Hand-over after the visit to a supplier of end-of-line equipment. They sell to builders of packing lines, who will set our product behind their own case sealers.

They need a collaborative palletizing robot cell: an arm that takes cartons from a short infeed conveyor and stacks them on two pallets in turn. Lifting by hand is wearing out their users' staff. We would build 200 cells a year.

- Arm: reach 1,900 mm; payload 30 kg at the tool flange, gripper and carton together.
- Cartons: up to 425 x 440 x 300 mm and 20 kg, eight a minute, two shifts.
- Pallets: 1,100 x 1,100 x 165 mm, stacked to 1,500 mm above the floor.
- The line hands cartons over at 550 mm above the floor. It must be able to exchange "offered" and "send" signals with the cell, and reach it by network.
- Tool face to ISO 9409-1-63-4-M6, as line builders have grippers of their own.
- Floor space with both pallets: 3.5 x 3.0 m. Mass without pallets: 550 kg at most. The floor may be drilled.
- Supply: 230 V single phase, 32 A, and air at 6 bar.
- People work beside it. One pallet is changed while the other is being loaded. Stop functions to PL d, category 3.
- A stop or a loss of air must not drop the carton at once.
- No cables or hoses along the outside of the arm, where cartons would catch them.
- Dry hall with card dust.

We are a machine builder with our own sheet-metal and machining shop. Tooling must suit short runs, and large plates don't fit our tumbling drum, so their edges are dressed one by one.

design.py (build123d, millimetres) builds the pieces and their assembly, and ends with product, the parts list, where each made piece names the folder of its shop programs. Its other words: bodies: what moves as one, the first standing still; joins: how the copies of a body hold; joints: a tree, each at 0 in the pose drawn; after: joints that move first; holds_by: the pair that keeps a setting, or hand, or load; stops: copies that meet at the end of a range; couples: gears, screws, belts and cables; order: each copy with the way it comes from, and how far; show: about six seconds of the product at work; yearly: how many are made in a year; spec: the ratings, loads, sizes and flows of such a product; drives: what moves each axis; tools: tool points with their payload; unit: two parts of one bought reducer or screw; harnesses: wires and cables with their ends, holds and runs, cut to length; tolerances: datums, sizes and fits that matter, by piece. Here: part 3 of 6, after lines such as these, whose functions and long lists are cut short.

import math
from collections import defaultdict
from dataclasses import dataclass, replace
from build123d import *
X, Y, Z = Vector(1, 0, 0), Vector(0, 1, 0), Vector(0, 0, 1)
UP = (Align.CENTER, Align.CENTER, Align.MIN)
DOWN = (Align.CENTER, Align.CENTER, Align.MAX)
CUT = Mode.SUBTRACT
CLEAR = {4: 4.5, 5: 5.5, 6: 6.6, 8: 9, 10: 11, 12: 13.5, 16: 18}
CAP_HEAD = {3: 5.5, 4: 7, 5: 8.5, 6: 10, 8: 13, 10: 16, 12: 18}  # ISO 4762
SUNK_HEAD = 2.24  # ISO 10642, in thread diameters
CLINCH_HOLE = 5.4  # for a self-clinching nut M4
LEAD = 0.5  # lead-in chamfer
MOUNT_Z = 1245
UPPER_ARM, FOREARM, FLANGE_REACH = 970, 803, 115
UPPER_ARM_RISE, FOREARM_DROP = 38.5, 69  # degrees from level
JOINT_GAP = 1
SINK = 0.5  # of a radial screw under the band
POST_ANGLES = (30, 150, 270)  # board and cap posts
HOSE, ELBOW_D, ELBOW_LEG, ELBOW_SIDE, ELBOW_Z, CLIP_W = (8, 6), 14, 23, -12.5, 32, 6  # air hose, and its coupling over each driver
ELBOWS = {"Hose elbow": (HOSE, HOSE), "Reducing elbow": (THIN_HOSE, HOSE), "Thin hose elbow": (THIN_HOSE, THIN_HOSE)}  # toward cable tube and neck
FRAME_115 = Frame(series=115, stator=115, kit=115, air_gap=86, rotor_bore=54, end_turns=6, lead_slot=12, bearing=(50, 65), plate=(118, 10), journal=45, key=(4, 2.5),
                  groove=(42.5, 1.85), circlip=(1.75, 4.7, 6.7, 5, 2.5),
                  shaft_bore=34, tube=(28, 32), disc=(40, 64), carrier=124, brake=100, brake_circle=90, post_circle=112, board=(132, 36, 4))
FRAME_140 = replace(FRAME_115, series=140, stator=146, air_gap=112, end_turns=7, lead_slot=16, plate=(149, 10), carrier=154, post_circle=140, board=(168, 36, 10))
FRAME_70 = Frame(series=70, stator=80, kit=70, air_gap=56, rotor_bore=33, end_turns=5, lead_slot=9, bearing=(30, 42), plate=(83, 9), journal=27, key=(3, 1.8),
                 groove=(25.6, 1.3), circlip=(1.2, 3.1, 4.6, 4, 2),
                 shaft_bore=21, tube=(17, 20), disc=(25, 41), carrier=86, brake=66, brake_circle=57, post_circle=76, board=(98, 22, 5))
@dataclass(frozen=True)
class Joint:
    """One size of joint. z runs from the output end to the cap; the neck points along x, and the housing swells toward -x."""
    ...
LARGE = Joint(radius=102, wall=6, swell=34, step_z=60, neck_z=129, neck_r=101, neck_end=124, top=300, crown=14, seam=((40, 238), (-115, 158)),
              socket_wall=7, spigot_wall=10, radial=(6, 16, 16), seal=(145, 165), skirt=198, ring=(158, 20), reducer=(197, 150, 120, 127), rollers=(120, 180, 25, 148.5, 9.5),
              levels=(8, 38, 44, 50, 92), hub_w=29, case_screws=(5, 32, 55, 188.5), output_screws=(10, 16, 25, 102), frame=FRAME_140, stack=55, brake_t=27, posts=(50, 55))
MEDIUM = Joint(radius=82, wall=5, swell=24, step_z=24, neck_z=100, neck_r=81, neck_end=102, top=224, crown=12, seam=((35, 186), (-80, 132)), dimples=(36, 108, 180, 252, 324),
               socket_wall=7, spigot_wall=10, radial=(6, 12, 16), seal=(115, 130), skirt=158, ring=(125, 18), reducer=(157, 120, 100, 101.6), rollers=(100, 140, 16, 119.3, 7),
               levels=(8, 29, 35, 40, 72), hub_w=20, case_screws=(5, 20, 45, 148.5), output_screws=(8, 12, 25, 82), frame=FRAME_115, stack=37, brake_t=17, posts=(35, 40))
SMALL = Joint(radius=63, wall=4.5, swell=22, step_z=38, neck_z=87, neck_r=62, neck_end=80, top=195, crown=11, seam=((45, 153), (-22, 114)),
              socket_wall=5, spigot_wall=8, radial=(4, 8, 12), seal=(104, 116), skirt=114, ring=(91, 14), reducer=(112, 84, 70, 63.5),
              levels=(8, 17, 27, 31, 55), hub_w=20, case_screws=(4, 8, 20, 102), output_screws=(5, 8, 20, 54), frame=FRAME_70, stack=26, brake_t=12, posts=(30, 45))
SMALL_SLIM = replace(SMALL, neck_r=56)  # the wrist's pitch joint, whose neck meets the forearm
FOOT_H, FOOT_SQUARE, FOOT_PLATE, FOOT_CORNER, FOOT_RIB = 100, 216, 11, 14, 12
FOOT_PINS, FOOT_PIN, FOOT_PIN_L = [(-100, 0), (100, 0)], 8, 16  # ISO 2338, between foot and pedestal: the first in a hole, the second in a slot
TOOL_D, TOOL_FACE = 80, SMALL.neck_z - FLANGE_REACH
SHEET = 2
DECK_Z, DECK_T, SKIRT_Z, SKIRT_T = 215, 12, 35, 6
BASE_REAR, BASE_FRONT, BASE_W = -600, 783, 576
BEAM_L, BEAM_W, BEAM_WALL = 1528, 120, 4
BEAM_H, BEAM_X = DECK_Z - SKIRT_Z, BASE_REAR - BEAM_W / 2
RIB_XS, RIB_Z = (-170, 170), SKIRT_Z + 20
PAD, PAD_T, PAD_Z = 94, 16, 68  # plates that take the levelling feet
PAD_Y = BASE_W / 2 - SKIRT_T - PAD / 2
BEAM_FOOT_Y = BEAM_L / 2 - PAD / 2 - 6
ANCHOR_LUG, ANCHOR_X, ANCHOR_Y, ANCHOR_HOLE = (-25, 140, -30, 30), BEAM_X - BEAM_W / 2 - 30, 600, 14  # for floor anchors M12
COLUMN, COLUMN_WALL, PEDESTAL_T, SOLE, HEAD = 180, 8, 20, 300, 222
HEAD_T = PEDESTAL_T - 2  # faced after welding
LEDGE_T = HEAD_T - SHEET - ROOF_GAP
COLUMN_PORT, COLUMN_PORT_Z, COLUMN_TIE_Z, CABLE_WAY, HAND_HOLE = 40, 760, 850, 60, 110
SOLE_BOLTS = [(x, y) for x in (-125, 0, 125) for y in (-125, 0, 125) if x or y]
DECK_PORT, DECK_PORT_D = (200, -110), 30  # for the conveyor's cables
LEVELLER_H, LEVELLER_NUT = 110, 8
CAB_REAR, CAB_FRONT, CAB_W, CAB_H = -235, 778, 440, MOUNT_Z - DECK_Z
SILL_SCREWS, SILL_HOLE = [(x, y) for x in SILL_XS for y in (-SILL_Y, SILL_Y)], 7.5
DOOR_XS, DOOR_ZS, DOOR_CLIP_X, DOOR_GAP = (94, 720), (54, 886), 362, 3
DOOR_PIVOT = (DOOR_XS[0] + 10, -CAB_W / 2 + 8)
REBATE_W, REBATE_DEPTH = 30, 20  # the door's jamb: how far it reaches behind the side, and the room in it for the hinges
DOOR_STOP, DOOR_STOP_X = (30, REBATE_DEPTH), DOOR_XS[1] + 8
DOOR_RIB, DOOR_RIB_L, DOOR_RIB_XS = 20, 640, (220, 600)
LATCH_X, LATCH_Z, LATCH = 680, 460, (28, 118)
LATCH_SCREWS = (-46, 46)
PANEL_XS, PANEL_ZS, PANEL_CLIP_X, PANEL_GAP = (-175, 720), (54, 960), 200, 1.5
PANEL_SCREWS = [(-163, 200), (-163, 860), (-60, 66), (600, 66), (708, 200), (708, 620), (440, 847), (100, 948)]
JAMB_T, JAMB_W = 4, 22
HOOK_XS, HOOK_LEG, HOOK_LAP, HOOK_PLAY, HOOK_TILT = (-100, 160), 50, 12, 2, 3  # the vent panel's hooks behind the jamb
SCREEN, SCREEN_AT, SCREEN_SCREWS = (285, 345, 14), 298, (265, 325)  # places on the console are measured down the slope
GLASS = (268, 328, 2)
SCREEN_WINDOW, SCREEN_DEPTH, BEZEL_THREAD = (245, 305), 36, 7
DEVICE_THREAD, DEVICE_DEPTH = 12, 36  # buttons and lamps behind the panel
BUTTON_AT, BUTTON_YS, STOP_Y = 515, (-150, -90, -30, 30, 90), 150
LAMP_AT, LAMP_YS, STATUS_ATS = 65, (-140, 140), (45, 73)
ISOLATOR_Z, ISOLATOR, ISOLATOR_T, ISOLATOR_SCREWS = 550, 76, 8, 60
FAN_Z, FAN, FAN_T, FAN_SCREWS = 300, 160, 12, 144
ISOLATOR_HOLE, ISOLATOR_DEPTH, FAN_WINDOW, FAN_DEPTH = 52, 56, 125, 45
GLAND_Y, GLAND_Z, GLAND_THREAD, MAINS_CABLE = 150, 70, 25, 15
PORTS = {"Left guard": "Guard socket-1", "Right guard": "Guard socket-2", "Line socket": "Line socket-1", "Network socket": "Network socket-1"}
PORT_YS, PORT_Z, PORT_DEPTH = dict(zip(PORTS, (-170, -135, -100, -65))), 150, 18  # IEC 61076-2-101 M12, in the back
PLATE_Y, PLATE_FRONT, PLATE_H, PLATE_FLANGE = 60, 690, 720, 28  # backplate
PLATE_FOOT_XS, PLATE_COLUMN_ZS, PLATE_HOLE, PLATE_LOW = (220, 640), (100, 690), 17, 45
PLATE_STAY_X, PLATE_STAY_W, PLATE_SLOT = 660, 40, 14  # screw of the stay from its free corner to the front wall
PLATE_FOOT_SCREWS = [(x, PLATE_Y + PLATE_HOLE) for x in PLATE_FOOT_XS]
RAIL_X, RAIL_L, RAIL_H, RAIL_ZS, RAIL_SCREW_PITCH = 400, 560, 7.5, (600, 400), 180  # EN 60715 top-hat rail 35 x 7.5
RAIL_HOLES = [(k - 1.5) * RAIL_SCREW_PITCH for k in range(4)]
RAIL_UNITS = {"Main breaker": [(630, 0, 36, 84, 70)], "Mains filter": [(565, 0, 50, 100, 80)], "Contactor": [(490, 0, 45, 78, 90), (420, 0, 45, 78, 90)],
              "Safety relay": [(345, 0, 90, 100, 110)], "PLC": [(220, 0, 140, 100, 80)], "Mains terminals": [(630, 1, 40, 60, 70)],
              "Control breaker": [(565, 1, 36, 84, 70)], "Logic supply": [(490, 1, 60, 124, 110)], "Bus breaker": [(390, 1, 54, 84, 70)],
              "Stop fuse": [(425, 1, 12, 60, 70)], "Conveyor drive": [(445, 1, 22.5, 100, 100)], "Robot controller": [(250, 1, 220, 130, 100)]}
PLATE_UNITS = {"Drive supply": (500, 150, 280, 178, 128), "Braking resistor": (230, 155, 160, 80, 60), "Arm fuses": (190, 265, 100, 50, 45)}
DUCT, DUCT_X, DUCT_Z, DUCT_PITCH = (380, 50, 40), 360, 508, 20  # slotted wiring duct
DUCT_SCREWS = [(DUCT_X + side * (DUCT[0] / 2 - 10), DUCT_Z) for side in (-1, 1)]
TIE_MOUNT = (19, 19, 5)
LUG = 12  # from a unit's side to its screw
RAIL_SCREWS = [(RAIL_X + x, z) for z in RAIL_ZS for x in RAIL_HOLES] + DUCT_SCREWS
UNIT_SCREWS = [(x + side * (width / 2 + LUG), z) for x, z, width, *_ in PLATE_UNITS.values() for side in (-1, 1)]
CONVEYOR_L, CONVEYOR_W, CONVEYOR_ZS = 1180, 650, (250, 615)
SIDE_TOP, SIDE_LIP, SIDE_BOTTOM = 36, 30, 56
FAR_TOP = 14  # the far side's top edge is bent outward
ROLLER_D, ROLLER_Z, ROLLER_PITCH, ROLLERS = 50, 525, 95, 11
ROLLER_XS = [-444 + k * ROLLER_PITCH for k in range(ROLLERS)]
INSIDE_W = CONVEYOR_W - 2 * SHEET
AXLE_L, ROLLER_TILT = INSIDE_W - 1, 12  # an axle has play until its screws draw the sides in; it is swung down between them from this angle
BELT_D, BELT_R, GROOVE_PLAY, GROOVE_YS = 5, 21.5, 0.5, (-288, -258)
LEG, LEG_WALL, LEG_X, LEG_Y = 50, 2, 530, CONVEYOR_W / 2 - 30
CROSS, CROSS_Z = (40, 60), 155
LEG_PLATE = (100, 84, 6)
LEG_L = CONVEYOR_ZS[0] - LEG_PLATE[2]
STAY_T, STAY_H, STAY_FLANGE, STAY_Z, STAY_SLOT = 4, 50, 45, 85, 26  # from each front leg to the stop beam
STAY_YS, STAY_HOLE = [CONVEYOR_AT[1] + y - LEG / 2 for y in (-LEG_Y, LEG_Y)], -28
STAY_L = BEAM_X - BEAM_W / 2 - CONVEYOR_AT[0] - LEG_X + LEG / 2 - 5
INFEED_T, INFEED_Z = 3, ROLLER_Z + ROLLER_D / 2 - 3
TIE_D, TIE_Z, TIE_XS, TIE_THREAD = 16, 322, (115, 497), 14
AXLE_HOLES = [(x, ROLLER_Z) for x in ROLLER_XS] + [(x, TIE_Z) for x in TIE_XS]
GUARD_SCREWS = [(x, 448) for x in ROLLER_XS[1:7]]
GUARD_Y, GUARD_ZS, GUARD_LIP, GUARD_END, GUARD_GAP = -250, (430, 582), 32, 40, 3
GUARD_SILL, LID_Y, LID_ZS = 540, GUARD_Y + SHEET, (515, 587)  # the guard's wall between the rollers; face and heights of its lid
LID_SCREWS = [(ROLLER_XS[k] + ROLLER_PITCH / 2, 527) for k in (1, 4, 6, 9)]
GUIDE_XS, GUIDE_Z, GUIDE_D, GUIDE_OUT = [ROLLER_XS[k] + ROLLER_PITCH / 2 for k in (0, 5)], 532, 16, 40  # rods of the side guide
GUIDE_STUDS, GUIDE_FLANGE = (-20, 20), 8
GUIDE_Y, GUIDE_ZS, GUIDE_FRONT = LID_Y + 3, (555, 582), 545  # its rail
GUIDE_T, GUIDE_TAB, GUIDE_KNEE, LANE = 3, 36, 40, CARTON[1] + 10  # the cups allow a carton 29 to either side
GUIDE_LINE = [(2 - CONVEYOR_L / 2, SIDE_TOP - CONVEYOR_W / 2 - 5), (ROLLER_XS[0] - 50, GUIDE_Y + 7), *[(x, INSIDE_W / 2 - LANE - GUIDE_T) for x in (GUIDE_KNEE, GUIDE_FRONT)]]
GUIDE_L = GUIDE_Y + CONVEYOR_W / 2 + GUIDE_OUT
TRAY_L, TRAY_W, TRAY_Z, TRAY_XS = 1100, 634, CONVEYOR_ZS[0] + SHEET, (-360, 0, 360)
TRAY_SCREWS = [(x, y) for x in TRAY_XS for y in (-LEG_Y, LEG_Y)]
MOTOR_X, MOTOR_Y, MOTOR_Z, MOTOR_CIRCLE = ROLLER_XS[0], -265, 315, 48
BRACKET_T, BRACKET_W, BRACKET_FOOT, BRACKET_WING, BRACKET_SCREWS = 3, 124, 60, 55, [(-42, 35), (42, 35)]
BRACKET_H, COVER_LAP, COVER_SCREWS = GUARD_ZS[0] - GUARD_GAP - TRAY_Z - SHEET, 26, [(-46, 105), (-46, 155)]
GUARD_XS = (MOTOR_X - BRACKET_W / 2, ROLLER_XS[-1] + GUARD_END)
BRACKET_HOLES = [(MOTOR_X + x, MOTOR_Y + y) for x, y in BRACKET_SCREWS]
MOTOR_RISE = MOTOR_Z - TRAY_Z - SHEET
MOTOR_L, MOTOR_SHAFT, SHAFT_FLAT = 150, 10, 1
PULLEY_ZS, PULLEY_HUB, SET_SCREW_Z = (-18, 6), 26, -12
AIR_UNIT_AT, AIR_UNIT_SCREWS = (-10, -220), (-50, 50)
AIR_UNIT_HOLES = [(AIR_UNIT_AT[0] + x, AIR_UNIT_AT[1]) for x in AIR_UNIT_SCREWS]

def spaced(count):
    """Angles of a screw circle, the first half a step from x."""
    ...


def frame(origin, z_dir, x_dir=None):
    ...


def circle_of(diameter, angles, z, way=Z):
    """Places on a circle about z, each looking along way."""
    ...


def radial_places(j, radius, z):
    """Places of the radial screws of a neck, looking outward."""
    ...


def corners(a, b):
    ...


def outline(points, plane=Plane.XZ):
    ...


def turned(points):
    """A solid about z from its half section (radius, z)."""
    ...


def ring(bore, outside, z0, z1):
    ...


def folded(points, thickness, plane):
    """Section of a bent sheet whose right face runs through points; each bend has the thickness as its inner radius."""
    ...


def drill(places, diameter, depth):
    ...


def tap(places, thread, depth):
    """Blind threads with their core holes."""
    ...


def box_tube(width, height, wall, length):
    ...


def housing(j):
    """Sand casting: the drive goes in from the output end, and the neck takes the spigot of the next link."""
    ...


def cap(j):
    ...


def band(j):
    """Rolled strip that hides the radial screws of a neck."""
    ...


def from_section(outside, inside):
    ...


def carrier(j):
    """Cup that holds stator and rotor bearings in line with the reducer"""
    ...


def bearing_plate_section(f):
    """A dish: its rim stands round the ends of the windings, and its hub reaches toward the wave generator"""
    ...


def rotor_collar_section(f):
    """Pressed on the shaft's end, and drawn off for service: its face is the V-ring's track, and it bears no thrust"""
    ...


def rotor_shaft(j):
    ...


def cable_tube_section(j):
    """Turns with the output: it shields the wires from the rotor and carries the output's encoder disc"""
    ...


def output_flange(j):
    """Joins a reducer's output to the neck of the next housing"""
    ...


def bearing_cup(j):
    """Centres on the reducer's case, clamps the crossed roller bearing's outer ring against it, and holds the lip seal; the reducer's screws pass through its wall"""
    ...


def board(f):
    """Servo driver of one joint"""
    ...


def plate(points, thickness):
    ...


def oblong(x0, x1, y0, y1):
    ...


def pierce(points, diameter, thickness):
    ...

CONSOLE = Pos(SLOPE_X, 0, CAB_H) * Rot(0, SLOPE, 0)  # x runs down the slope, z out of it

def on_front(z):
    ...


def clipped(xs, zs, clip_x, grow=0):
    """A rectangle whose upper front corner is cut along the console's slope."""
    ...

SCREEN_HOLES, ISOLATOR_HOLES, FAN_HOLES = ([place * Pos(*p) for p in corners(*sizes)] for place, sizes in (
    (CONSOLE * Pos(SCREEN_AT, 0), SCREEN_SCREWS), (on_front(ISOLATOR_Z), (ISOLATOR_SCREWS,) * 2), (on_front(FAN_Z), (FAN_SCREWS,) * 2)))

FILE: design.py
def make_panel_jamb():
    with BuildPart() as jamb:
        add(plate(clipped(PANEL_XS, PANEL_ZS, PANEL_CLIP_X, JAMB_W), JAMB_T))
        add(plate(clipped(PANEL_XS, PANEL_ZS, PANEL_CLIP_X, -JAMB_W), JAMB_T), mode=CUT)
        pierce(PANEL_SCREWS, 4, JAMB_T)
    return jamb.part


def make_backplate():
    """Faces the door, with a flange on each edge; it is screwed to the deck, to the column and, at its free corner, to a stay"""
    wall, relief, front = COLUMN / 2, 2.5 * SHEET, PLATE_FRONT - SHEET
    foot = (PLATE_FOOT_XS[0] - 30, PLATE_FRONT - relief)
    with BuildPart() as sheet:
        extrude(folded([(front, PLATE_FLANGE), (front, SHEET), (wall, SHEET), (wall, -PLATE_FLANGE)], SHEET, Plane.XY.offset(PLATE_LOW)), PLATE_H - relief - PLATE_LOW, dir=Z)
        extrude(folded([(0, PLATE_LOW), (0, 0), (PLATE_FLANGE, 0)], SHEET, Plane.YZ.offset(foot[0])), foot[1] - foot[0], dir=X)
        extrude(folded([(PLATE_FLANGE, PLATE_H), (0, PLATE_H), (0, PLATE_H - relief)], SHEET, Plane.YZ.offset(wall + relief)), foot[1] - wall - relief, dir=X)
        with BuildSketch(Plane.XY.offset(PLATE_H)):
            with Locations((PLATE_STAY_X, PLATE_HOLE)):
                SlotOverall(PLATE_SLOT, CLEAR[6])
        extrude(amount=-SHEET, mode=CUT)
        pierce([(x, PLATE_HOLE) for x in PLATE_FOOT_XS], SILL_HOLE, SHEET)
        drill([frame((wall, -PLATE_HOLE, z), -X) for z in PLATE_COLUMN_ZS], SILL_HOLE, SHEET)
        drill([frame((x, 0, z), -Y) for x, z in RAIL_SCREWS + UNIT_SCREWS], CLINCH_HOLE, SHEET)
    return sheet.part


def make_backplate_stay():
    """Welded to the front wall; it comes down on the backplate's top flange with the cabinet"""
    with BuildPart() as stay:
        add(plate(oblong(-15, CAB_FRONT - SHEET - PLATE_STAY_X, -PLATE_STAY_W / 2, PLATE_STAY_W / 2), JAMB_T))
        pierce([(0, 0)], 6, JAMB_T)
    return stay.part


# ---------------------------------------------------------------- bought electrics; z points out of the panel that carries them
def make_din_rail():
    half = [(12.5, 1), (12.5, RAIL_H), (17.5, RAIL_H), (17.5, RAIL_H - 1), (13.5, RAIL_H - 1), (13.5, 0)]
    with BuildPart() as rail:
        extrude(outline(half + [(-y, z) for y, z in half[::-1]], Plane.YZ), RAIL_L / 2, both=True)
        pierce([(x, 0) for x in RAIL_HOLES], CLEAR[4], 1)
    return rail.part


def make_wiring_duct():
    length, width, depth = DUCT
    with BuildPart() as duct:
        Box(*DUCT, align=UP)
        with Locations((0, 0, 1)):
            Box(length, width - 3, depth, align=UP, mode=CUT)
        with Locations((0, 0, 6)):
            with GridLocations(DUCT_PITCH, 0, length // DUCT_PITCH - 1, 1):
                Box(14, width, depth, align=UP, mode=CUT)
        pierce([(x - DUCT_X, 0) for x, _ in DUCT_SCREWS], CLEAR[4], 1)
    return duct.part


def make_tie_mount():
    with BuildPart() as mount:
        Box(*TIE_MOUNT[:2], 1.5, align=UP)
        Box(10, 8, TIE_MOUNT[2], align=UP)
        with Locations((0, 0, 1.5)):
            Box(5, 8, 2, align=UP, mode=CUT)
    return mount.part


def make_earth_stud():
    """The lug lies between its flange and its nut."""
    with BuildPart() as stud:
        add(turned([(0, 0), (6, 0), (6, 1), (3, 1), (3, 12, LEAD), (0, 12)]))
        with Locations((0, 0, 2)):
            add(nut(6, 10, 5))
    return stud.part


def rail_unit(name):
    """A case whose foot snaps behind the lips of the rail"""
    width, height, depth = RAIL_UNITS[name][0][2:]
    half = [(17.5, RAIL_H), (17.5, RAIL_H - 1), (16.7, RAIL_H - 1), (16.7, 4.5), (18, 3), (height / 2, 3), (height / 2, depth - 8), (height / 4, depth - 8), (height / 4, depth)]
    with BuildPart() as case:
        extrude(outline(half + [(-y, z) for y, z in half[::-1]], Plane.YZ), width / 2, both=True)
    return case.part


def plate_unit(name):
    """A ribbed case with two lugs"""
    width, height, depth = PLATE_UNITS[name][2:]
    with BuildPart() as case:
        Box(width, height, depth, align=UP)
        Box(width + 4 * LUG, height - 20, SHEET, align=UP)
        with Locations((0, 0, depth)):
            with GridLocations(0, 12, 1, int(height / 12) - 1):
                Box(width - 30, 5, 2, align=DOWN, mode=CUT)
        pierce([(-width / 2 - LUG, 0), (width / 2 + LUG, 0)], CLEAR[4], SHEET)
    return case.part


def bezel(width, height, thick, screws, hole, depth):
    """The front of a panel unit, with a hole from behind at each corner."""
    with BuildPart() as front:
        with BuildSketch():
            RectangleRounded(width, height, 5)
        extrude(amount=thick)
        chamfer(front.edges().group_by(Axis.Z)[-1], 1.5)
        drill([frame((x, y, 0), -Z) for x, y in corners(*screws)], hole, depth)
    return front.part

def make_touchscreen():
    """The display of 15 inches, 254 x 326 and lit over 228 x 304, lies in the bezel; only its electronics pass the console's window."""
    with BuildPart() as case:
        add(bezel(*SCREEN, SCREEN_SCREWS, 4, BEZEL_THREAD))
        Box(SCREEN_WINDOW[0] - 2, SCREEN_WINDOW[1] - 2, SCREEN_DEPTH, align=DOWN)
        with Locations((0, 0, SCREEN[2])):
            Box(GLASS[0] + 2.4, GLASS[1] + 2.4, GLASS[2], align=DOWN, mode=CUT)
    return case.part


def make_touchscreen_glass():
    with BuildPart() as glass:
        with Locations((0, 0, SCREEN[2])):
            Box(*GLASS, align=DOWN)
    return glass.part


def make_isolator():
    with BuildPart() as switch:
        add(bezel(ISOLATOR, ISOLATOR, ISOLATOR_T, (ISOLATOR_SCREWS,) * 2, CLEAR[4], ISOLATOR_T))
        add(turned([(0, -ISOLATOR_DEPTH), (ISOLATOR_HOLE / 2 - 1, -ISOLATOR_DEPTH), (ISOLATOR_HOLE / 2 - 1, 8), (30, 8), (28, 16), (0, 16)]))
        drill([(0, 0, 16)], 10, 16)
    return switch.part


def make_isolator_handle():
    with BuildPart() as handle:
        add(turned([(0, 0.2), (4.97, 0.2), (4.97, 16), (15, 16), (14, 24), (0, 24)]))
        with BuildSketch(Plane.XY.offset(20)):
            with Locations(Rot(0, 0, -45) * Pos(8, 0)):
                SlotOverall(56, 13)
        extrude(amount=16)
    return handle.part


def make_filter_fan():
    """Louvred grille with its filter mat and a 120 mm fan behind."""
    with BuildPart() as unit:
        add(bezel(FAN, FAN, FAN_T, (FAN_SCREWS,) * 2, CLEAR[4], FAN_T))
        Box(FAN_WINDOW - 2, FAN_WINDOW - 2, FAN_DEPTH, align=DOWN)
        add(ring(44, 116, -FAN_DEPTH, 1), mode=CUT)
        with Locations((0, 0, FAN_T)):
            with GridLocations(0, 12, 1, 11):
                Box(128, 6, 11.5, align=DOWN, mode=CUT)
    return unit.part


def panel_device(thread, head, depth):
    """A button, lamp or gland: head is its half section above the panel."""
    return turned([(0, -depth), (thread / 2 - 1, -depth), (thread / 2 - 1, -DEVICE_THREAD), (thread / 2, -DEVICE_THREAD), (thread / 2, 0), *head])


def make_push_button():
    return panel_device(16, [(10, 0), (10, 4, 1), (7, 4), (7, 7, 1), (0, 7)], DEVICE_DEPTH)


def make_emergency_stop():
    return panel_device(22, [(14, 0), (14, 4), (9, 4), (9, 8), (15, 8), (15, 16, 3), (0, 16)], DEVICE_DEPTH)


def make_pallet_lamp():
    return panel_device(22, [(20, 0), (20, 8), (17, 8), (16, 26, 6), (0, 26)], DEVICE_DEPTH)


def make_status_lamp():
    return panel_device(16, [(9.5, 0), (9.5, 2, 1), (0, 2)], DEVICE_DEPTH)


def make_port_socket():
    return panel_device(16, [(10, 0), (10, 4), (7.5, 4), (7.5, 14), (0, 14)], PORT_DEPTH)


def make_cable_gland():
    with BuildPart() as gland:
        add(panel_device(GLAND_THREAD, [(16, 0), (16, 5), (14, 5), (15, 28, 3), (0, 28)], DEVICE_THREAD + 1))
        Hole(MAINS_CABLE / 2)
    return gland.part


# ================================================================ conveyor
def conveyor_side(way, top):
    """Its web lies on y = 0, with the lower flange toward way; top is the section of its upper edge."""
    low, high = CONVEYOR_ZS
    with BuildPart() as side:
        section = [(way * y, z) for y, z in (*top, (0, high), (0, low), (SIDE_BOTTOM, low))][::way]
        extrude(folded(section, SHEET, Plane.YZ), CONVEYOR_L / 2, both=True)
        drill([frame((x, 0, z), -Y * way) for x, z in AXLE_HOLES], CLEAR[6], SHEET)
        drill([(x, way * (CONVEYOR_W / 2 - LEG_Y), low + SHEET) for x in TRAY_XS], CLINCH_HOLE, SHEET)
    return side.part


def make_conveyor_near_side():
    with BuildPart() as side:
        add(conveyor_side(1, [(SIDE_TOP, CONVEYOR_ZS[1] - SIDE_LIP), (SIDE_TOP, CONVEYOR_ZS[1])]))
        drill([frame((x, 0, z), -Y) for x, z in GUARD_SCREWS], CLEAR[5], SHEET)
        drill([frame((x, 0, GUIDE_Z), -Y) for x in GUIDE_XS], GUIDE_D + 1, SHEET)
        drill([frame((x + dx, 0, GUIDE_Z), -Y) for x in GUIDE_XS for dx in GUIDE_STUDS], 5, SHEET)
    return side.part


def make_conveyor_far_side():
    return conveyor_side(-1, [(-FAR_TOP, CONVEYOR_ZS[1])])


def comb(y, way):
    """Slots for the rollers and the guide's rods in a wall whose inner face lies on y, open upward (1) or downward (-1)."""
    with BuildSketch(Plane.XZ.offset(-y), mode=Mode.PRIVATE) as slots:
        for xs, z, width in ((ROLLER_XS, ROLLER_Z, ROLLER_D + 2 * GUARD_GAP), (GUIDE_XS, GUIDE_Z, GUIDE_D + GUARD_GAP)):
            with Locations(*[(x, z + way * ROLLER_D) for x in xs]):
                SlotCenterToCenter(2 * ROLLER_D, width, rotation=90)
    extrude(slots.sketch, SHEET, dir=-Y, mode=CUT)


def make_belt_guard():
    """A trough under the belts, whose ends also shut the near side's top channel; it stays in place, and the rollers lift out of its slots"""
    (rear, front), (low, high), web, relief = GUARD_XS, GUARD_ZS, -INSIDE_W / 2, 2.5 * SHEET
    tab_y, tab_z = SIDE_TOP - CONVEYOR_W / 2 - SHEET - GUARD_GAP, CONVEYOR_ZS[1] - SHEET - GUARD_GAP
    with BuildPart() as guard:
        channel = [(web, low + GUARD_LIP), (web, low), (GUARD_Y, low), (GUARD_Y, high)]
        extrude(folded(channel, SHEET, Plane.YZ.offset(rear + relief)), front - rear - 2 * relief, dir=X)
        ends = [(front, web + GUARD_GAP), (front, GUARD_Y), (rear, GUARD_Y), (rear, web + GUARD_GAP)]
        extrude(folded(ends, SHEET, Plane.XY.offset(low + relief)), tab_z - low - relief, dir=Z)
        extrude(outline(oblong(tab_y, GUARD_Y, high, tab_z), Plane.YZ.offset(rear)), front - rear, dir=X, mode=CUT)
        extrude(outline(oblong(rear + relief, MOTOR_X + ROLLER_D / 2 + 5, web, GROOVE_YS[0] + 8), Plane.XY.offset(low)), GUARD_LIP, dir=Z, mode=CUT)  # for the drive belt
        extrude(outline(oblong(ROLLER_XS[0], ROLLER_XS[-1], GUARD_SILL, high), Plane.XZ.offset(-GUARD_Y)), SHEET, dir=-Y, mode=CUT)
        comb(GUARD_Y, 1)
        drill(GUARD_NUTS + LID_NUTS, CLINCH_HOLE, SHEET)
    return guard.part


GUARD_NUTS, LID_NUTS = [frame((x, SHEET - INSIDE_W / 2, z), Y) for x, z in GUARD_SCREWS], [frame((x, GUARD_Y - SHEET, z), -Y) for x, z in LID_SCREWS]


def make_guard_lid():
    """Shuts the belts in up to the near side's lip; with its four screws out it lifts straight off"""
    (rear, front), (low, high) = GUARD_XS, LID_ZS
    with BuildPart() as lid:
        extrude(folded([(LID_Y, low), (LID_Y, high), (SIDE_TOP - CONVEYOR_W / 2 + GUARD_GAP, high)], SHEET, Plane.YZ.offset(rear)), front - rear, dir=X)
        comb(LID_Y, -1)
        drill([frame((x, LID_Y, z), Y) for x, z in LID_SCREWS], CLEAR[5], SHEET)
    return lid.part


def make_guide_rod():
    with BuildPart() as rod:
        Cylinder(GUIDE_D / 2, GUIDE_L, align=DOWN)
        tap([(0, 0)], 6, TIE_THREAD)
    return rod.part


def make_guide_rail():
    """Brings each carton into line against the far side."""
    low, high = GUIDE_ZS
    with BuildPart() as rail:
        extrude(folded(GUIDE_LINE, GUIDE_T, Plane.XY.offset(low)), high - low, dir=Z)
    return rail.part


def make_guide_web():
    """Stiffens the rail from behind; two tabs reach down between the rollers to the rods"""
    top, back, ((x0, y0), (x1, y1)) = GUIDE_ZS[1], GUIDE_Y + 3 * GUIDE_T, GUIDE_LINE[1:3]
    rear = GUIDE_XS[0] - GUIDE_TAB / 2
    with BuildPart() as web:
        extrude(outline([(rear, back), (GUIDE_FRONT, back), *GUIDE_LINE[:1:-1], (rear, y0 + (y1 - y0) * (rear - x0) / (x1 - x0))], Plane.XY.offset(top)), GUIDE_T, dir=-Z)
        for x in GUIDE_XS:
            extrude(folded([(back, top), (GUIDE_Y, top), (GUIDE_Y, GUIDE_Z - 12)], GUIDE_T, Plane.YZ.offset(x - GUIDE_TAB / 2)), GUIDE_TAB, dir=X)
        drill([frame((x, GUIDE_Y, GUIDE_Z), -Y) for x in GUIDE_XS], CLEAR[6], GUIDE_T)
    return web.part


def make_infeed_plate():
    """Bridges the way to the first roller, beside the belt guard."""
    rear, front, side, notch = -CONVEYOR_L / 2, ROLLER_XS[0] - ROLLER_D / 2 - GUARD_GAP, INSIDE_W / 2, (GUARD_XS[0] - GUARD_GAP, LID_Y + GUARD_GAP)
    return plate([(rear, -side), (notch[0], -side), notch, (front, notch[1]), (front, side), (rear, side)], INFEED_T)


def make_leg_plate():
    with BuildPart() as pad:
        Box(*LEG_PLATE, align=UP)
    return pad.part


def make_conveyor_stay():
    """Keeps the pick place where it was taught. Its flange lies on x = 0, and is slotted for the base's levelling"""
    with BuildPart() as stay:
        extrude(folded([(0, -STAY_FLANGE), (0, 0), (-STAY_L, 0)], STAY_T, Plane.XY), STAY_H / 2, both=True)
        with BuildSketch(Plane.YZ):
            with Locations((STAY_HOLE, 0)):
                SlotOverall(STAY_SLOT, CLEAR[6], rotation=90)
        extrude(amount=-STAY_T, mode=CUT)
    return stay.part


def make_conveyor_leg():
    return box_tube(LEG, LEG, LEG_WALL, LEG_L)


def make_cross_member():
    return box_tube(*CROSS, LEG_WALL, 2 * LEG_Y - LEG)


def make_tie_rod():
    with BuildPart() as rod:
        Cylinder(TIE_D / 2, INSIDE_W)
        tap([frame(way * INSIDE_W / 2, way) for way in (Z, -Z)], 6, TIE_THREAD)
    return rod.part


def make_conveyor_tray():
    with BuildPart() as tray:
        Box(TRAY_L, TRAY_W, SHEET, align=UP)
        pierce(TRAY_SCREWS + AIR_UNIT_HOLES, CLEAR[5], SHEET)
        pierce(BRACKET_HOLES, CLINCH_HOLE, SHEET)
    return tray.part


COVER_THREADS = [frame((x, 0, z), Y) for x, z in COVER_SCREWS]


def make_pulley_cover():
    """The motor bracket's rear wing: with it off, a hand reaches pulley and drive belt from the conveyor's open end"""
    half, low = BRACKET_W / 2, 2.5 * BRACKET_T
    with BuildPart() as cover:
        extrude(folded([(COVER_LAP - half, SHEET), (-half, SHEET), (-half, -BRACKET_WING)], SHEET, Plane.XY.offset(low)), BRACKET_H - low, dir=Z)
        drill([place * Pos(0, 0, SHEET) for place in COVER_THREADS], CLEAR[4], SHEET)
    return cover.part


def make_motor_bracket():
    """The motor's face bears on y = 0; its wing and the cover guard pulley and drive belt up to the belt guard"""
    half, relief = BRACKET_W / 2, 2.5 * BRACKET_T
    with BuildPart() as bracket:
        extrude(folded([(-BRACKET_T, BRACKET_H), (-BRACKET_T, 0), (BRACKET_FOOT, 0)], BRACKET_T, Plane.YZ), half - relief, both=True)
        extrude(folded([(half, -BRACKET_WING), (half, 0), (0, 0)], BRACKET_T, Plane.XY.offset(relief)), BRACKET_H - relief, dir=Z)
        drill(COVER_THREADS, 4, BRACKET_T)
        face = frame((0, 0, MOTOR_RISE), Y, X)
        drill([face], 26, BRACKET_T)
        drill([face * p for p in circle_of(MOTOR_CIRCLE, spaced(4), 0)], CLEAR[4], BRACKET_T)
        pierce(BRACKET_SCREWS, CLEAR[4], BRACKET_T)
    return bracket.part


def make_gear_motor():
    with BuildPart() as case:
        add(turned([(0, -MOTOR_L), (29, -MOTOR_L, 2), (29, -55), (31, -55), (31, 0), (12.5, 0), (12.5, 2), (MOTOR_SHAFT / 2 + 0.03, 2), (MOTOR_SHAFT / 2 + 0.03, -20), (0, -20)]))
        drill(circle_of(MOTOR_CIRCLE, spaced(4), 0), 4, 8)
    return case.part


def make_gear_motor_shaft():
    with BuildPart() as shaft:
        add(ring(0, MOTOR_SHAFT - 0.02, -19.9, 32))
        with Locations((MOTOR_SHAFT / 2, 0, 5)):
            Box(2 * SHAFT_FLAT, MOTOR_SHAFT, 30, align=UP, mode=CUT)
    return shaft.part


def belt_groove(z):
    with BuildSketch(Plane.XZ) as groove:
        with Locations((BELT_R + 5, z)):
            SlotCenterToCenter(10 - 2 * GROOVE_PLAY, BELT_D + 2 * GROOVE_PLAY)
    return groove.sketch


def make_drive_pulley():
    """z = 0 in the middle of its groove"""
    with BuildPart() as pulley:
        add(turned([(MOTOR_SHAFT / 2, PULLEY_ZS[0]), (PULLEY_HUB / 2, PULLEY_ZS[0], LEAD), (PULLEY_HUB / 2, -PULLEY_ZS[1]), (ROLLER_D / 2, -PULLEY_ZS[1], LEAD),
                    (ROLLER_D / 2, PULLEY_ZS[1]), (MOTOR_SHAFT / 2, PULLEY_ZS[1])]))
        revolve(belt_groove(0), Axis.Z, mode=CUT)
        drill([frame((PULLEY_HUB / 2, 0, SET_SCREW_Z), X)], 5, PULLEY_HUB / 2)
    return pulley.part


def make_roller():
    half = AXLE_L / 2 - 4
    with BuildPart() as tube:
        add(turned([(6.03, -half), (ROLLER_D / 2, -half, 1.5), (ROLLER_D / 2, half, 1.5), (6.03, half), (6.03, half - 14), (17, half - 14), (17, 14 - half), (6.03, 14 - half)]))
        for y in GROOVE_YS:
            revolve(belt_groove(y), Axis.Z, mode=CUT)
    return tube.part


def make_roller_axle():
    with BuildPart() as axle:
        Cylinder(6, AXLE_L)
        for way in (Z, -Z):
            with Locations(frame(way * AXLE_L / 2, way)):
                Cylinder(8, 3.8, align=DOWN)
                Hole(3, TIE_THREAD)
    return axle.part


def round_belt(centres):
    """Round two wheels on the x axis, the first at the origin."""
    with BuildPart() as belt:
        with BuildLine() as path:
            Line((0, BELT_R), (centres, BELT_R))
            ThreePointArc((centres, BELT_R), (centres + BELT_R, 0), (centres, -BELT_R))
            Line((centres, -BELT_R), (0, -BELT_R))
            ThreePointArc((0, -BELT_R), (-BELT_R, 0), (0, BELT_R))
        with BuildSketch(Plane.YZ):
            with Locations((BELT_R, 0)):
                Circle(BELT_D / 2)
        sweep(path=path.wire())
    return belt.part


def make_guide_clamp():
    """Flanged shaft support; its own screw draws the slit hub shut."""
    with BuildPart() as clamp:
        with BuildSketch():
            SlotOverall(50, 20)
        extrude(amount=GUIDE_FLANGE)
        Cylinder(14, 16, align=UP)
        with Locations((0, 13, 0)):
            Box(16, 10, 16, align=UP)
            Box(2, 12, 16, align=UP, mode=CUT)
        with Locations(frame((8, 13, 12), X)):
            add(screw("Cap", 4, 15))
        Hole(GUIDE_D / 2)
        pierce([(x, 0) for x in GUIDE_STUDS], CLEAR[5], GUIDE_FLANGE)
    return clamp.part


def make_carton_sensor():
    """Clamped on a tie rod, which runs along z; it looks up between the last two rollers."""
    with BuildPart() as sensor:
        Cylinder(20, 30)
        with Locations((-38, 5, 0)):
            Box(44, 44, 26)
        Hole(TIE_D / 2)
        drill([frame((20, 0, 0), X)], 5, 20)
    return sensor.part


def make_air_unit():
    """Shut-off valve, filter and regulator, hanging from z = 0."""
    with BuildPart() as unit:
        Box(150, 50, 60, align=DOWN)
        for x in (-42, 42):
            with Locations((x, 0, 0)):
                add(turned([(0, -60), (23, -60), (23, -122, 4), (0, -122)]))
        with Locations((-125, 0, -110)):
            Box(130, 24, 10, align=DOWN)
        drill([(x, 0, 0) for x in AIR_UNIT_SCREWS], 4, 8)
    return unit.part


# ================================================================ standard parts
def key_socket(thread, z, depth):
    with BuildSketch(Plane.XY.offset(z), mode=Mode.PRIVATE) as hexagon:
        RegularPolygon(0.35 * thread, 6, major_radius=False)
    extrude(hexagon.sketch, -depth, mode=CUT)


def screw(kind, thread, length):
    r = thread / 2
    head = {"Cap": [(r, 0), (CAP_HEAD[thread] / 2, 0), (CAP_HEAD[thread] / 2, thread), (0, thread)],
            "Button": [(r, 0), (1.9 * r, 0), (1.9 * r, 0.2 * r), (1.5 * r, 0.75 * r), (0.9 * r, 1.1 * r), (0, 1.1 * r)],
            "Countersunk": [(r, r - SUNK_HEAD * r), (SUNK_HEAD * r, 0), (0, 0)],
            "Set": [(r, 0), (0, 0)]}[kind]
    with BuildPart() as bolt:
        add(turned([(0, -length), (r, -length), *head]))
        key_socket(thread * (0.7 if kind == "Set" else 1), head[-1][1], 0.4 * thread)
    return bolt.part


def nut(thread, flats, height):
    with BuildPart() as hexagon:
        with BuildSketch():
            RegularPolygon(flats / 2, 6, major_radius=False)
            Circle(thread / 2, mode=CUT)
        extrude(amount=height)
    return hexagon.part


def make_lock_nut():
    with BuildPart() as lock:
        add(nut(5, 8, 4.7))
        add(ring(5, 7, 4.7, 6.2))
    return lock.part


def make_clinch_nut():
    return turned([(2, -0.9), (CLINCH_HOLE / 2, -0.9), (CLINCH_HOLE / 2, 0), (3.95, 0), (3.95, 2), (2, 2)])


# ================================================================ made pieces that come in sizes
def make_large_housing():
    return housing(LARGE)


def make_large_cap():
    return cap(LARGE)


def make_large_band():
    return band(LARGE)


def make_large_motor_carrier():
    return carrier(LARGE)


def make_large_rotor_shaft():
    return rotor_shaft(LARGE)


def make_large_cable_tube():
    return from_section(*cable_tube_section(LARGE))


def make_large_output_flange():
    return output_flange(LARGE)


def make_large_bearing_cup():
    return bearing_cup(LARGE)


def make_medium_housing():
    return housing(MEDIUM)


def make_medium_cap():
    return cap(MEDIUM)


def make_medium_band():
    return band(MEDIUM)


def make_medium_motor_carrier():
    return carrier(MEDIUM)


def make_medium_rotor_shaft():
    return rotor_shaft(MEDIUM)


def make_medium_cable_tube():
    return from_section(*cable_tube_section(MEDIUM))


def make_medium_output_flange():
    return output_flange(MEDIUM)


def make_medium_bearing_cup():
    return bearing_cup(MEDIUM)


def make_small_housing():
    return housing(SMALL)


def make_wrist_pitch_housing():
    return housing(SMALL_SLIM)


def make_slim_band():
    return band(SMALL_SLIM)


def make_small_cap():
    return cap(SMALL)


def make_small_band():
    return band(SMALL)


def make_small_motor_carrier():
    return carrier(SMALL)


def make_small_rotor_shaft():
    return rotor_shaft(SMALL)


def make_small_cable_tube():
    return from_section(*cable_tube_section(SMALL))


def make_small_output_flange():
    return output_flange(SMALL)


def make_bearing_plate_140():
    return from_section(*bearing_plate_section(FRAME_140))


def make_driver_board_140():
    return board(FRAME_140)


def make_rotor_collar_115():
    return from_section(*rotor_collar_section(FRAME_115))


def make_rotor_collar_70():
    return from_section(*rotor_collar_section(FRAME_70))


def make_bearing_plate_115():
    return from_section(*bearing_plate_section(FRAME_115))


def make_driver_board_115():
    return board(FRAME_115)


def make_bearing_plate_70():
    return from_section(*bearing_plate_section(FRAME_70))


def make_driver_board_70():
    return board(FRAME_70)


# ================================================================ the copies, their bodies and the order of assembly
PLACES = defaultdict(list)  # piece: the place of each copy
BODIES = defaultdict(list, {"cell": []})
JOINS = []


def put(piece, place, body="cell", **joins):
    """A further copy of a piece, joined as in weld=[copies]; gives its name."""
    PLACES[piece].append(place)
    name = f"{piece}-{len(PLACES[piece])}"
    BODIES[body].append(name)
    JOINS.extend([name, other, how] for how, others in joins.items() for other in others)
    return name


def step(copies, way, travel):
    return {"put": [copies] if isinstance(copies, str) else copies, "from": way, "travel": travel}


def group(name, steps, way, travel):
    return [{"group": name, "steps": steps}, step("@" + name, way, travel)]


def point(place, *xyz):
    return (place * Pos(*xyz)).position


def direction(place, way=Z):
    return point(place, *way) - place.position


def screwed(piece, places, body="cell", travel=60):
    """Steps that drive a screw at each place; those that come the same way go in together.
    In arm, gripper and conveyor each takes medium thread lock; under the caps, whose PC-ABS that would crack, a nylon patch."""
    steps = {}
    for place in places:
        way = direction(place)
        steps.setdefault(tuple(round(v, 4) for v in way), step([], way, travel))["put"].append(put(piece, place, body))
    return list(steps.values())


def facing_door(y, z=0):
    """For a plate drawn in x and z whose thickness runs from y toward the door."""
    return frame((0, y, z), -Y, X)


def facing_front(x, z=0):
    """For a plate drawn in y and z whose thickness runs from x toward the front."""
    return frame((x, 0, z), X, Y)


def clinched(sheet, places):
    """A step that presses a nut into a sheet at each place."""
    return step([put("Clinch nut", place, press=[sheet]) for place in places], direction(places[0]), 20)


def on_backplate(x, z):
    return facing_door(PLATE_Y, DECK_Z) * Pos(x, z)


# What each earth stud is welded to, and its place; they are masked for coating
EARTH_STUDS = {"plate": ("Backplate-1", on_backplate(672, 440)), "shell": ("Cabinet hood-1", frame((CAB_FRONT - SHEET, -110, DECK_Z + 460), -X)),
               "to column": ("Backplate-1", on_backplate(140, 75)), "column": ("Pedestal column-1", frame((COLUMN / 2, 0, DECK_Z + 75), X)),
               "to deck": ("Backplate-1", on_backplate(270, 75)), "deck": ("Deck-1", Pos(270, -15, DECK_Z)),
               "to panel": ("Backplate-1", frame((260, PLATE_Y + SHEET, DECK_Z + 300), Y)), "panel": ("Vent panel-1", frame((260, CAB_W / 2 - SHEET, DECK_Z + 300), -Y)),
               "to door": ("Door side-1", frame((30, SHEET - CAB_W / 2, DECK_Z + 380), Y)), "door": ("Door-1", frame((180, SHEET - CAB_W / 2, DECK_Z + 200), Y))}


def earth_stud(name, body="cell"):
    on, place = EARTH_STUDS[name]
    return step(put("Earth stud", place, body, weld=[on]), direction(place), 30)


def build_base():
    """MAG-welded upside down, then coated."""
    deck = put("Deck", Pos(0, 0, DECK_Z - DECK_T))
    skirts = [put("Base skirt", facing_door(y), weld=[deck]) for y in (SKIRT_T - BASE_W / 2, BASE_W / 2)]
    ribs = [put("Base rib", facing_front(x), weld=[deck, *skirts]) for x in RIB_XS]
    front = put("Base front", facing_front(BASE_FRONT - SKIRT_T), weld=[deck, *skirts])
    beam = put("Stop beam", Pos(BEAM_X, 0, DECK_Z - BEAM_H / 2), weld=[deck, *skirts])
    near = [(x, side * PAD_Y) for x in (BASE_FRONT - PAD / 2, RIB_XS[1] - PAD / 2) for side in (-1, 1)]
    rear = [(BEAM_X, side * BEAM_FOOT_Y) for side in (-1, 1)]
    steps = [step(deck, Z, 20), step(skirts, -Z, 200), step(ribs + [front], -Z, 200), step(beam, -X, 150),
             step([put("Foot plate", Pos(x, y, PAD_Z), weld=[skirts[y > 0], front if x > RIB_XS[1] else ribs[1]]) for x, y in near], -Z, 80),
             step([put("Anchor lug", Pos(ANCHOR_X, y, SKIRT_Z - DECK_T), weld=[beam]) for y in (-ANCHOR_Y, ANCHOR_Y)], -Z, 20), earth_stud("deck")]
    for (x, y), way in zip(rear, (-Y, Y)):
        steps += [step(put("Foot plate", Pos(x, y, SKIRT_Z + BEAM_WALL), weld=[beam]), way, 120),
                  step(put("Beam end", frame(Vector(x, 0, DECK_Z - BEAM_H / 2) + way * BEAM_L / 2, way, X), weld=[beam]), way, 30)]
    for k, (x, y) in enumerate(near + rear):
        under = PAD_Z if (x, y) in near else SKIRT_Z
        steps += group(f"leveller {k + 1}", [step(put("Levelling foot", Pos(x, y, 0)), Z, 20), step(put("Nut M16", Pos(x, y, under - LEVELLER_NUT)), Z, 120)], -Z, 130)
    steps.append(step([put("Anchor jack", Pos(ANCHOR_X, y)) for y in (-ANCHOR_Y, ANCHOR_Y)], -Z, 60))
    sole = put("Pedestal sole", Pos(0, 0, DECK_Z))
    column = put("Pedestal column", Pos(0, 0, DECK_Z + PEDESTAL_T), weld=[sole])
    head = put("Pedestal head", Pos(0, 0, MOUNT_Z - HEAD_T), weld=[column])
    return [*group("base", steps, Z, 50), step(put("Deck grommet", Pos(*DECK_PORT, DECK_Z), snap=[deck]), Z, 30),
            *group("pedestal", [*[step(name, Z, 40) for name in (sole, column, head)], earth_stud("column")], Z, 40),
            *[{"put": [put("Cap screw M12x35", Pos(x, y, DECK_Z + PEDESTAL_T))], "path": [Z * 60, (x, y, 0)]} for x, y in SOLE_BOLTS],
            step([put("Foot dowel", Pos(x, y, MOUNT_Z - FOOT_PIN_L / 2 - 1), press=[head]) for x, y in FOOT_PINS], Z, 20),
            step(put("Roof seal", Pos(0, 0, MOUNT_Z - HEAD_T + LEDGE_T), glue=[head]), Z, 30),
            step(put("Column grommet", frame((COLUMN / 2, 0, DECK_Z + PEDESTAL_T + COLUMN_PORT_Z), X), snap=[column]), X, 30)]


def build_backplate():
    sheet = put("Backplate", Pos(0, PLATE_Y, DECK_Z))
    steps = [step(sheet, Z, 20), clinched(sheet, [on_backplate(*p) * frame((0, 0, -SHEET), -Z) for p in RAIL_SCREWS + UNIT_SCREWS]),
             *[earth_stud(name) for name, (on, _) in EARTH_STUDS.items() if on == sheet]]
    rails = [put("DIN rail", on_backplate(RAIL_X, z)) for z in RAIL_ZS]
    steps += [step(rails + [put(name, on_backplate(*unit[:2])) for name, unit in PLATE_UNITS.items()], -Y, 80),
              step(put("Wiring duct", on_backplate(DUCT_X, DUCT_Z)), -Y, 60),
              *screwed("Button screw M4x6", [on_backplate(*p) * Pos(0, 0, 1) for p in RAIL_SCREWS] + [on_backplate(*p) * Pos(0, 0, SHEET) for p in UNIT_SCREWS])]
    return [*group("backplate", steps, X, 700),
            *screwed("Cap screw M6x12", [Pos(x, y, DECK_Z + SHEET) for x, y in PLATE_FOOT_SCREWS]
                     + [frame((COLUMN / 2 + SHEET, PLATE_Y - PLATE_HOLE, DECK_Z + z), X) for z in PLATE_COLUMN_ZS]),
            *[step(put(name, on_backplate(x, RAIL_ZS[rail]), snap=[rails[rail]]), -Y, 20) for name, units in RAIL_UNITS.items() for x, rail, *_ in units]]


DECK = Pos(0, 0, DECK_Z)
LATCH_PLACE = facing_door(-CAB_W / 2, DECK_Z) * Pos(LATCH_X, LATCH_Z)
ISOLATOR_PLACE, FAN_PLACE, SCREEN_PLACE = DECK * on_front(ISOLATOR_Z), DECK * on_front(FAN_Z), DECK * CONSOLE * Pos(SCREEN_AT, 0)

BUTTON_PLACES, STOP_PLACE = [DECK * CONSOLE * Pos(BUTTON_AT, y) for y in BUTTON_YS], DECK * CONSOLE * Pos(BUTTON_AT, STOP_Y)
LAMP_PLACES, GLAND_PLACE = [DECK * CONSOLE * Pos(LAMP_AT, y) for y in LAMP_YS], frame((CAB_REAR, GLAND_Y, DECK_Z + GLAND_Z), -X)
STATUS_PLACES, STAY_PLACE = [DECK * CONSOLE * Pos(s, 0) for s in STATUS_ATS], DECK * Pos(PLATE_STAY_X, PLATE_Y + PLATE_HOLE, PLATE_H)
PORT_PLACES = {name: frame((CAB_REAR, y, DECK_Z + PORT_Z), -X) for name, y in PORT_YS.items()}
BUTTONS = {"START": "Push button-1", "PAUSE": "Push button-2", "ACKNOWLEDGE": "Black push button-1", "LEFT READY": "Push button-3", "RIGHT READY": "Push button-4"}


def build_cabinet():
    """The shell is TIG-welded and ground, gets its door, is coated, and then takes its fittings."""
    inner = CAB_W / 2 - SHEET
    side = put("Door side", Pos(0, -CAB_W / 2, DECK_Z))
    door = put("Door", facing_door(-inner, DECK_Z), "door")
    ribs = [put("Door rib", Pos(x, DOOR_RIB / 2 - inner, DECK_Z + DOOR_ZS[0] + 50), "door", weld=[door]) for x in DOOR_RIB_XS]
    hinges = [frame(Vector(*DOOR_PIVOT, DECK_Z + z) - way * 2, way, X) for z, way in zip(DOOR_ZS, (-Z, Z))]
    pins = [put("Hinge pin", place, "door", weld=[door]) for place in hinges]
    steps = [step(side, Z, 20), earth_stud("to door"), *group("door", [step(door, Y, 20), step(ribs + pins, Y, 40), earth_stud("door", "door")], Y, 60),
             *[{"put": [put("Hinge socket", place, weld=[side])], "path": [direction(place) * 18, Y * 60]} for place in hinges],
             step(put("Door stop", Pos(DOOR_STOP_X, DOOR_STOP[1] / 2 - inner, DECK_Z + DOOR_ZS[0] + 20), weld=[side]), Y, 60),
             step(put("Door jamb", facing_door(REBATE_DEPTH + SHEET - inner, DECK_Z), weld=[side]), Y, 60)]
    opened = {copy: -Y * 150 for copy in BODIES["door"]}  # the seal is stuck on with the door open
    hood = put("Cabinet hood", DECK, weld=[side])
    far = put("Vent side", Pos(0, CAB_W / 2, DECK_Z), weld=[hood])
    edges = [step(put(piece, Pos(way * CAB_W / 2) * DECK, weld=[hood, wall]), way, 60) for piece, wall, way in (("Near console edge", side, -Y), ("Far console edge", far, Y))]
    steps += [step(hood, Y, 60), *group("vent side", [step(far, Y, 20), step(put("Panel jamb", facing_door(inner, DECK_Z), weld=[far]), -Y, 60)], Y, 60),
              *edges, earth_stud("shell"), step(put("Backplate stay", STAY_PLACE, weld=[hood]), -Z, 800),
              step(put("Cabinet back", facing_front(CAB_REAR, DECK_Z), weld=[side, hood, far]), -X, 30),
              {"put": [put("Door seal", facing_door(REBATE_DEPTH - inner, DECK_Z), glue=["Door jamb-1"])], "path": [-Y * 60, Z * CAB_H], "aside": opened},
              step(put("Latch", LATCH_PLACE, "door"), -Y, 60), step(put("Latch tongue", LATCH_PLACE, "latch"), Y - X / 3, 520),
              *screwed("Button screw M4x6", [LATCH_PLACE * frame((0, dz, -SHEET), -Z) for dz in LATCH_SCREWS], "door"),
              step([put("Touchscreen", SCREEN_PLACE), put("Touchscreen glass", SCREEN_PLACE, glue=["Touchscreen-1"])], direction(SCREEN_PLACE), 80),
              step([put("Isolator", ISOLATOR_PLACE), put("Isolator handle", ISOLATOR_PLACE, "isolator")], X, 80), step(put("Filter fan", FAN_PLACE), X, 80),
              *screwed("Button screw M4x8", [DECK * place * frame((0, 0, -SHEET), -Z) for place in SCREEN_HOLES]),
              *screwed("Button screw M4x20", [DECK * place * Pos(0, 0, thick) for holes, thick in ((ISOLATOR_HOLES, ISOLATOR_T), (FAN_HOLES, FAN_T)) for place in holes]),
              *screwed("Nut M4", [DECK * place * frame((0, 0, -SHEET), -Z) for place in ISOLATOR_HOLES + FAN_HOLES])]
    devices = [(copy.rsplit("-", 1)[0], 16, place) for copy, place in zip(BUTTONS.values(), BUTTON_PLACES)] + [("Pallet lamp", 22, place) for place in LAMP_PLACES]
    devices += [(PORTS[name][:-2], 16, place) for name, place in PORT_PLACES.items()] + [("Status lamp", 16, place) for place in STATUS_PLACES]
    for piece, thread, place in devices + [("Emergency stop", 22, STOP_PLACE), ("Cable gland", GLAND_THREAD, GLAND_PLACE)]:
        inward = direction(place, -Z)
        steps += [step(put(piece, place), -inward, 60),
                  {"put": [put(f"Panel nut M{thread}", place * frame((0, 0, -SHEET), -Z))], "path": [inward * 60, (math.copysign(100, inward.X), -place.position.Y / 2, 0), -Z * CAB_H]}]
    sill = [{"put": [put("Cap screw M6x12", Pos(x, y, DECK_Z + SHEET))], "path": [Z * 45, (0, -y / 8, 50), X * (-125 - x), Y * CAB_W]} for x, y in SILL_SCREWS]
    return [*group("cabinet", steps, Z, 1100), *sill, {"put": [put("Cap screw M6x12", STAY_PLACE * frame((0, 0, -SHEET), -Z))], "path": [-Z * 60, Y * CAB_W]}]


def close_cabinet():
    """The vent panel is offered up at a slant, hooked behind the jamb and swung in."""
    panel, top = put("Vent panel", facing_door(CAB_W / 2, DECK_Z)), DECK_Z + PANEL_ZS[1]
    hooks = [put("Panel hook", frame((x, CAB_W / 2 - SHEET, top - JAMB_W), -X, -Y), weld=[panel]) for x in HOOK_XS]
    return [{"group": "vent panel", "steps": [step(panel, Y, 20), step(hooks, -Y, 20), earth_stud("panel")]},
            {"put": ["@vent panel"], "turn": {"at": (0, CAB_W / 2 - SHEET, top), "axis": X, "angle": HOOK_TILT}, "path": [(-Z * (HOOK_LAP + 2)).rotate(Axis.X, HOOK_TILT), Y * 60]},
            *screwed("Button screw M4x6", [frame((x, CAB_W / 2, DECK_Z + z), Y) for x, z in PANEL_SCREWS])]


# ---------------------------------------------------------------- arm
@dataclass(frozen=True)
class ArmAxis:
    number: int
    size: str
    joint: Joint
    unit: str  # size and ratio of the reducer
    centre: Vector  # where the neck's axis crosses the joint's
    neck: Vector
    to_cap: Vector
    case_body: str
    output_body: str
    clock: Vector  # where x of the output points

    name = property(lambda a: f"J{a.number}")
    place = property(lambda a: frame(a.centre - a.to_cap * a.joint.neck_z, a.to_cap, a.neck))
    output_place = property(lambda a: frame(a.place.position, a.to_cap, a.clock))
    motor = property(lambda a: a.joint.frame.series)
    kit = property(lambda a: a.joint.frame.kit)
    elbow_place = property(lambda a: a.place * Rot(0, 0, POST_ANGLES[0]) * Pos(a.joint.frame.carrier / 2 + 5, ELBOW_SIDE, a.joint.board_z + ELBOW_Z))
    elbow = property(lambda a: list(ELBOWS)[max(0, a.number - 4)])
    ratio = property(lambda a: int(a.unit.split("-")[1]))

    def copy(self, piece):
        """The name of this joint's copy of a piece that comes in three sizes."""
        return f"{self.size} {piece}-{2 - self.number % 2}"

    def reducer(self, part):
        return f"Reducer {self.unit} {part}-{sum(a.unit == self.unit for a in AXES[:self.number])}"


def offset_of(j):
    """From the axis of one joint to the neck of the like joint whose output it holds."""
    return j.neck_end + JOINT_GAP + j.neck_z


ALONG_UPPER, ALONG_FORE = (-X).rotate(Axis.Y, UPPER_ARM_RISE), (-X).rotate(Axis.Y, -FOREARM_DROP)
MOUNT = Pos(0, 0, MOUNT_Z)
SHOULDER = Vector(0, 0, MOUNT_Z + FOOT_H + LARGE.neck_z)
ELBOW = SHOULDER - Y * offset_of(LARGE) + ALONG_UPPER * UPPER_ARM
WRIST = ELBOW + Y * offset_of(MEDIUM) + ALONG_FORE * FOREARM
AXES = [ArmAxis(1, "Large", LARGE, "50-120", SHOULDER, -Y, Z, "shoulder", "cell", X),
        ArmAxis(2, "Large", LARGE, "50-160", SHOULDER - Y * offset_of(LARGE), ALONG_UPPER, -Y, "upper arm", "shoulder", -Z),
        ArmAxis(3, "Medium", MEDIUM, "40-160", ELBOW, -ALONG_UPPER, -Y, "upper arm", "elbow", ALONG_FORE),
        ArmAxis(4, "Medium", MEDIUM, "40-80", ELBOW + Y * offset_of(MEDIUM), -Y, -ALONG_FORE, "elbow", "forearm", Y),
        ArmAxis(5, "Small", SMALL_SLIM, "25-160", WRIST, -ALONG_FORE, Y, "forearm", "wrist", -Z),
        ArmAxis(6, "Small", SMALL, "25-100", WRIST - Y * offset_of(SMALL), Y, Z, "wrist", "tool", Y)]
TOOL = Pos(point(AXES[5].place, 0, 0, TOOL_FACE))


def cap_screw(screws):
    return f"Cap screw M{screws[0]}x{screws[2]}"


def neck_screws(j, mouth, body):
    thread, _, length = j.radial
    return screwed(f"Countersunk screw M{thread}x{length}", [mouth * p for p in radial_places(j, j.band_r - SINK, -j.band_w / 2)], body, 30)
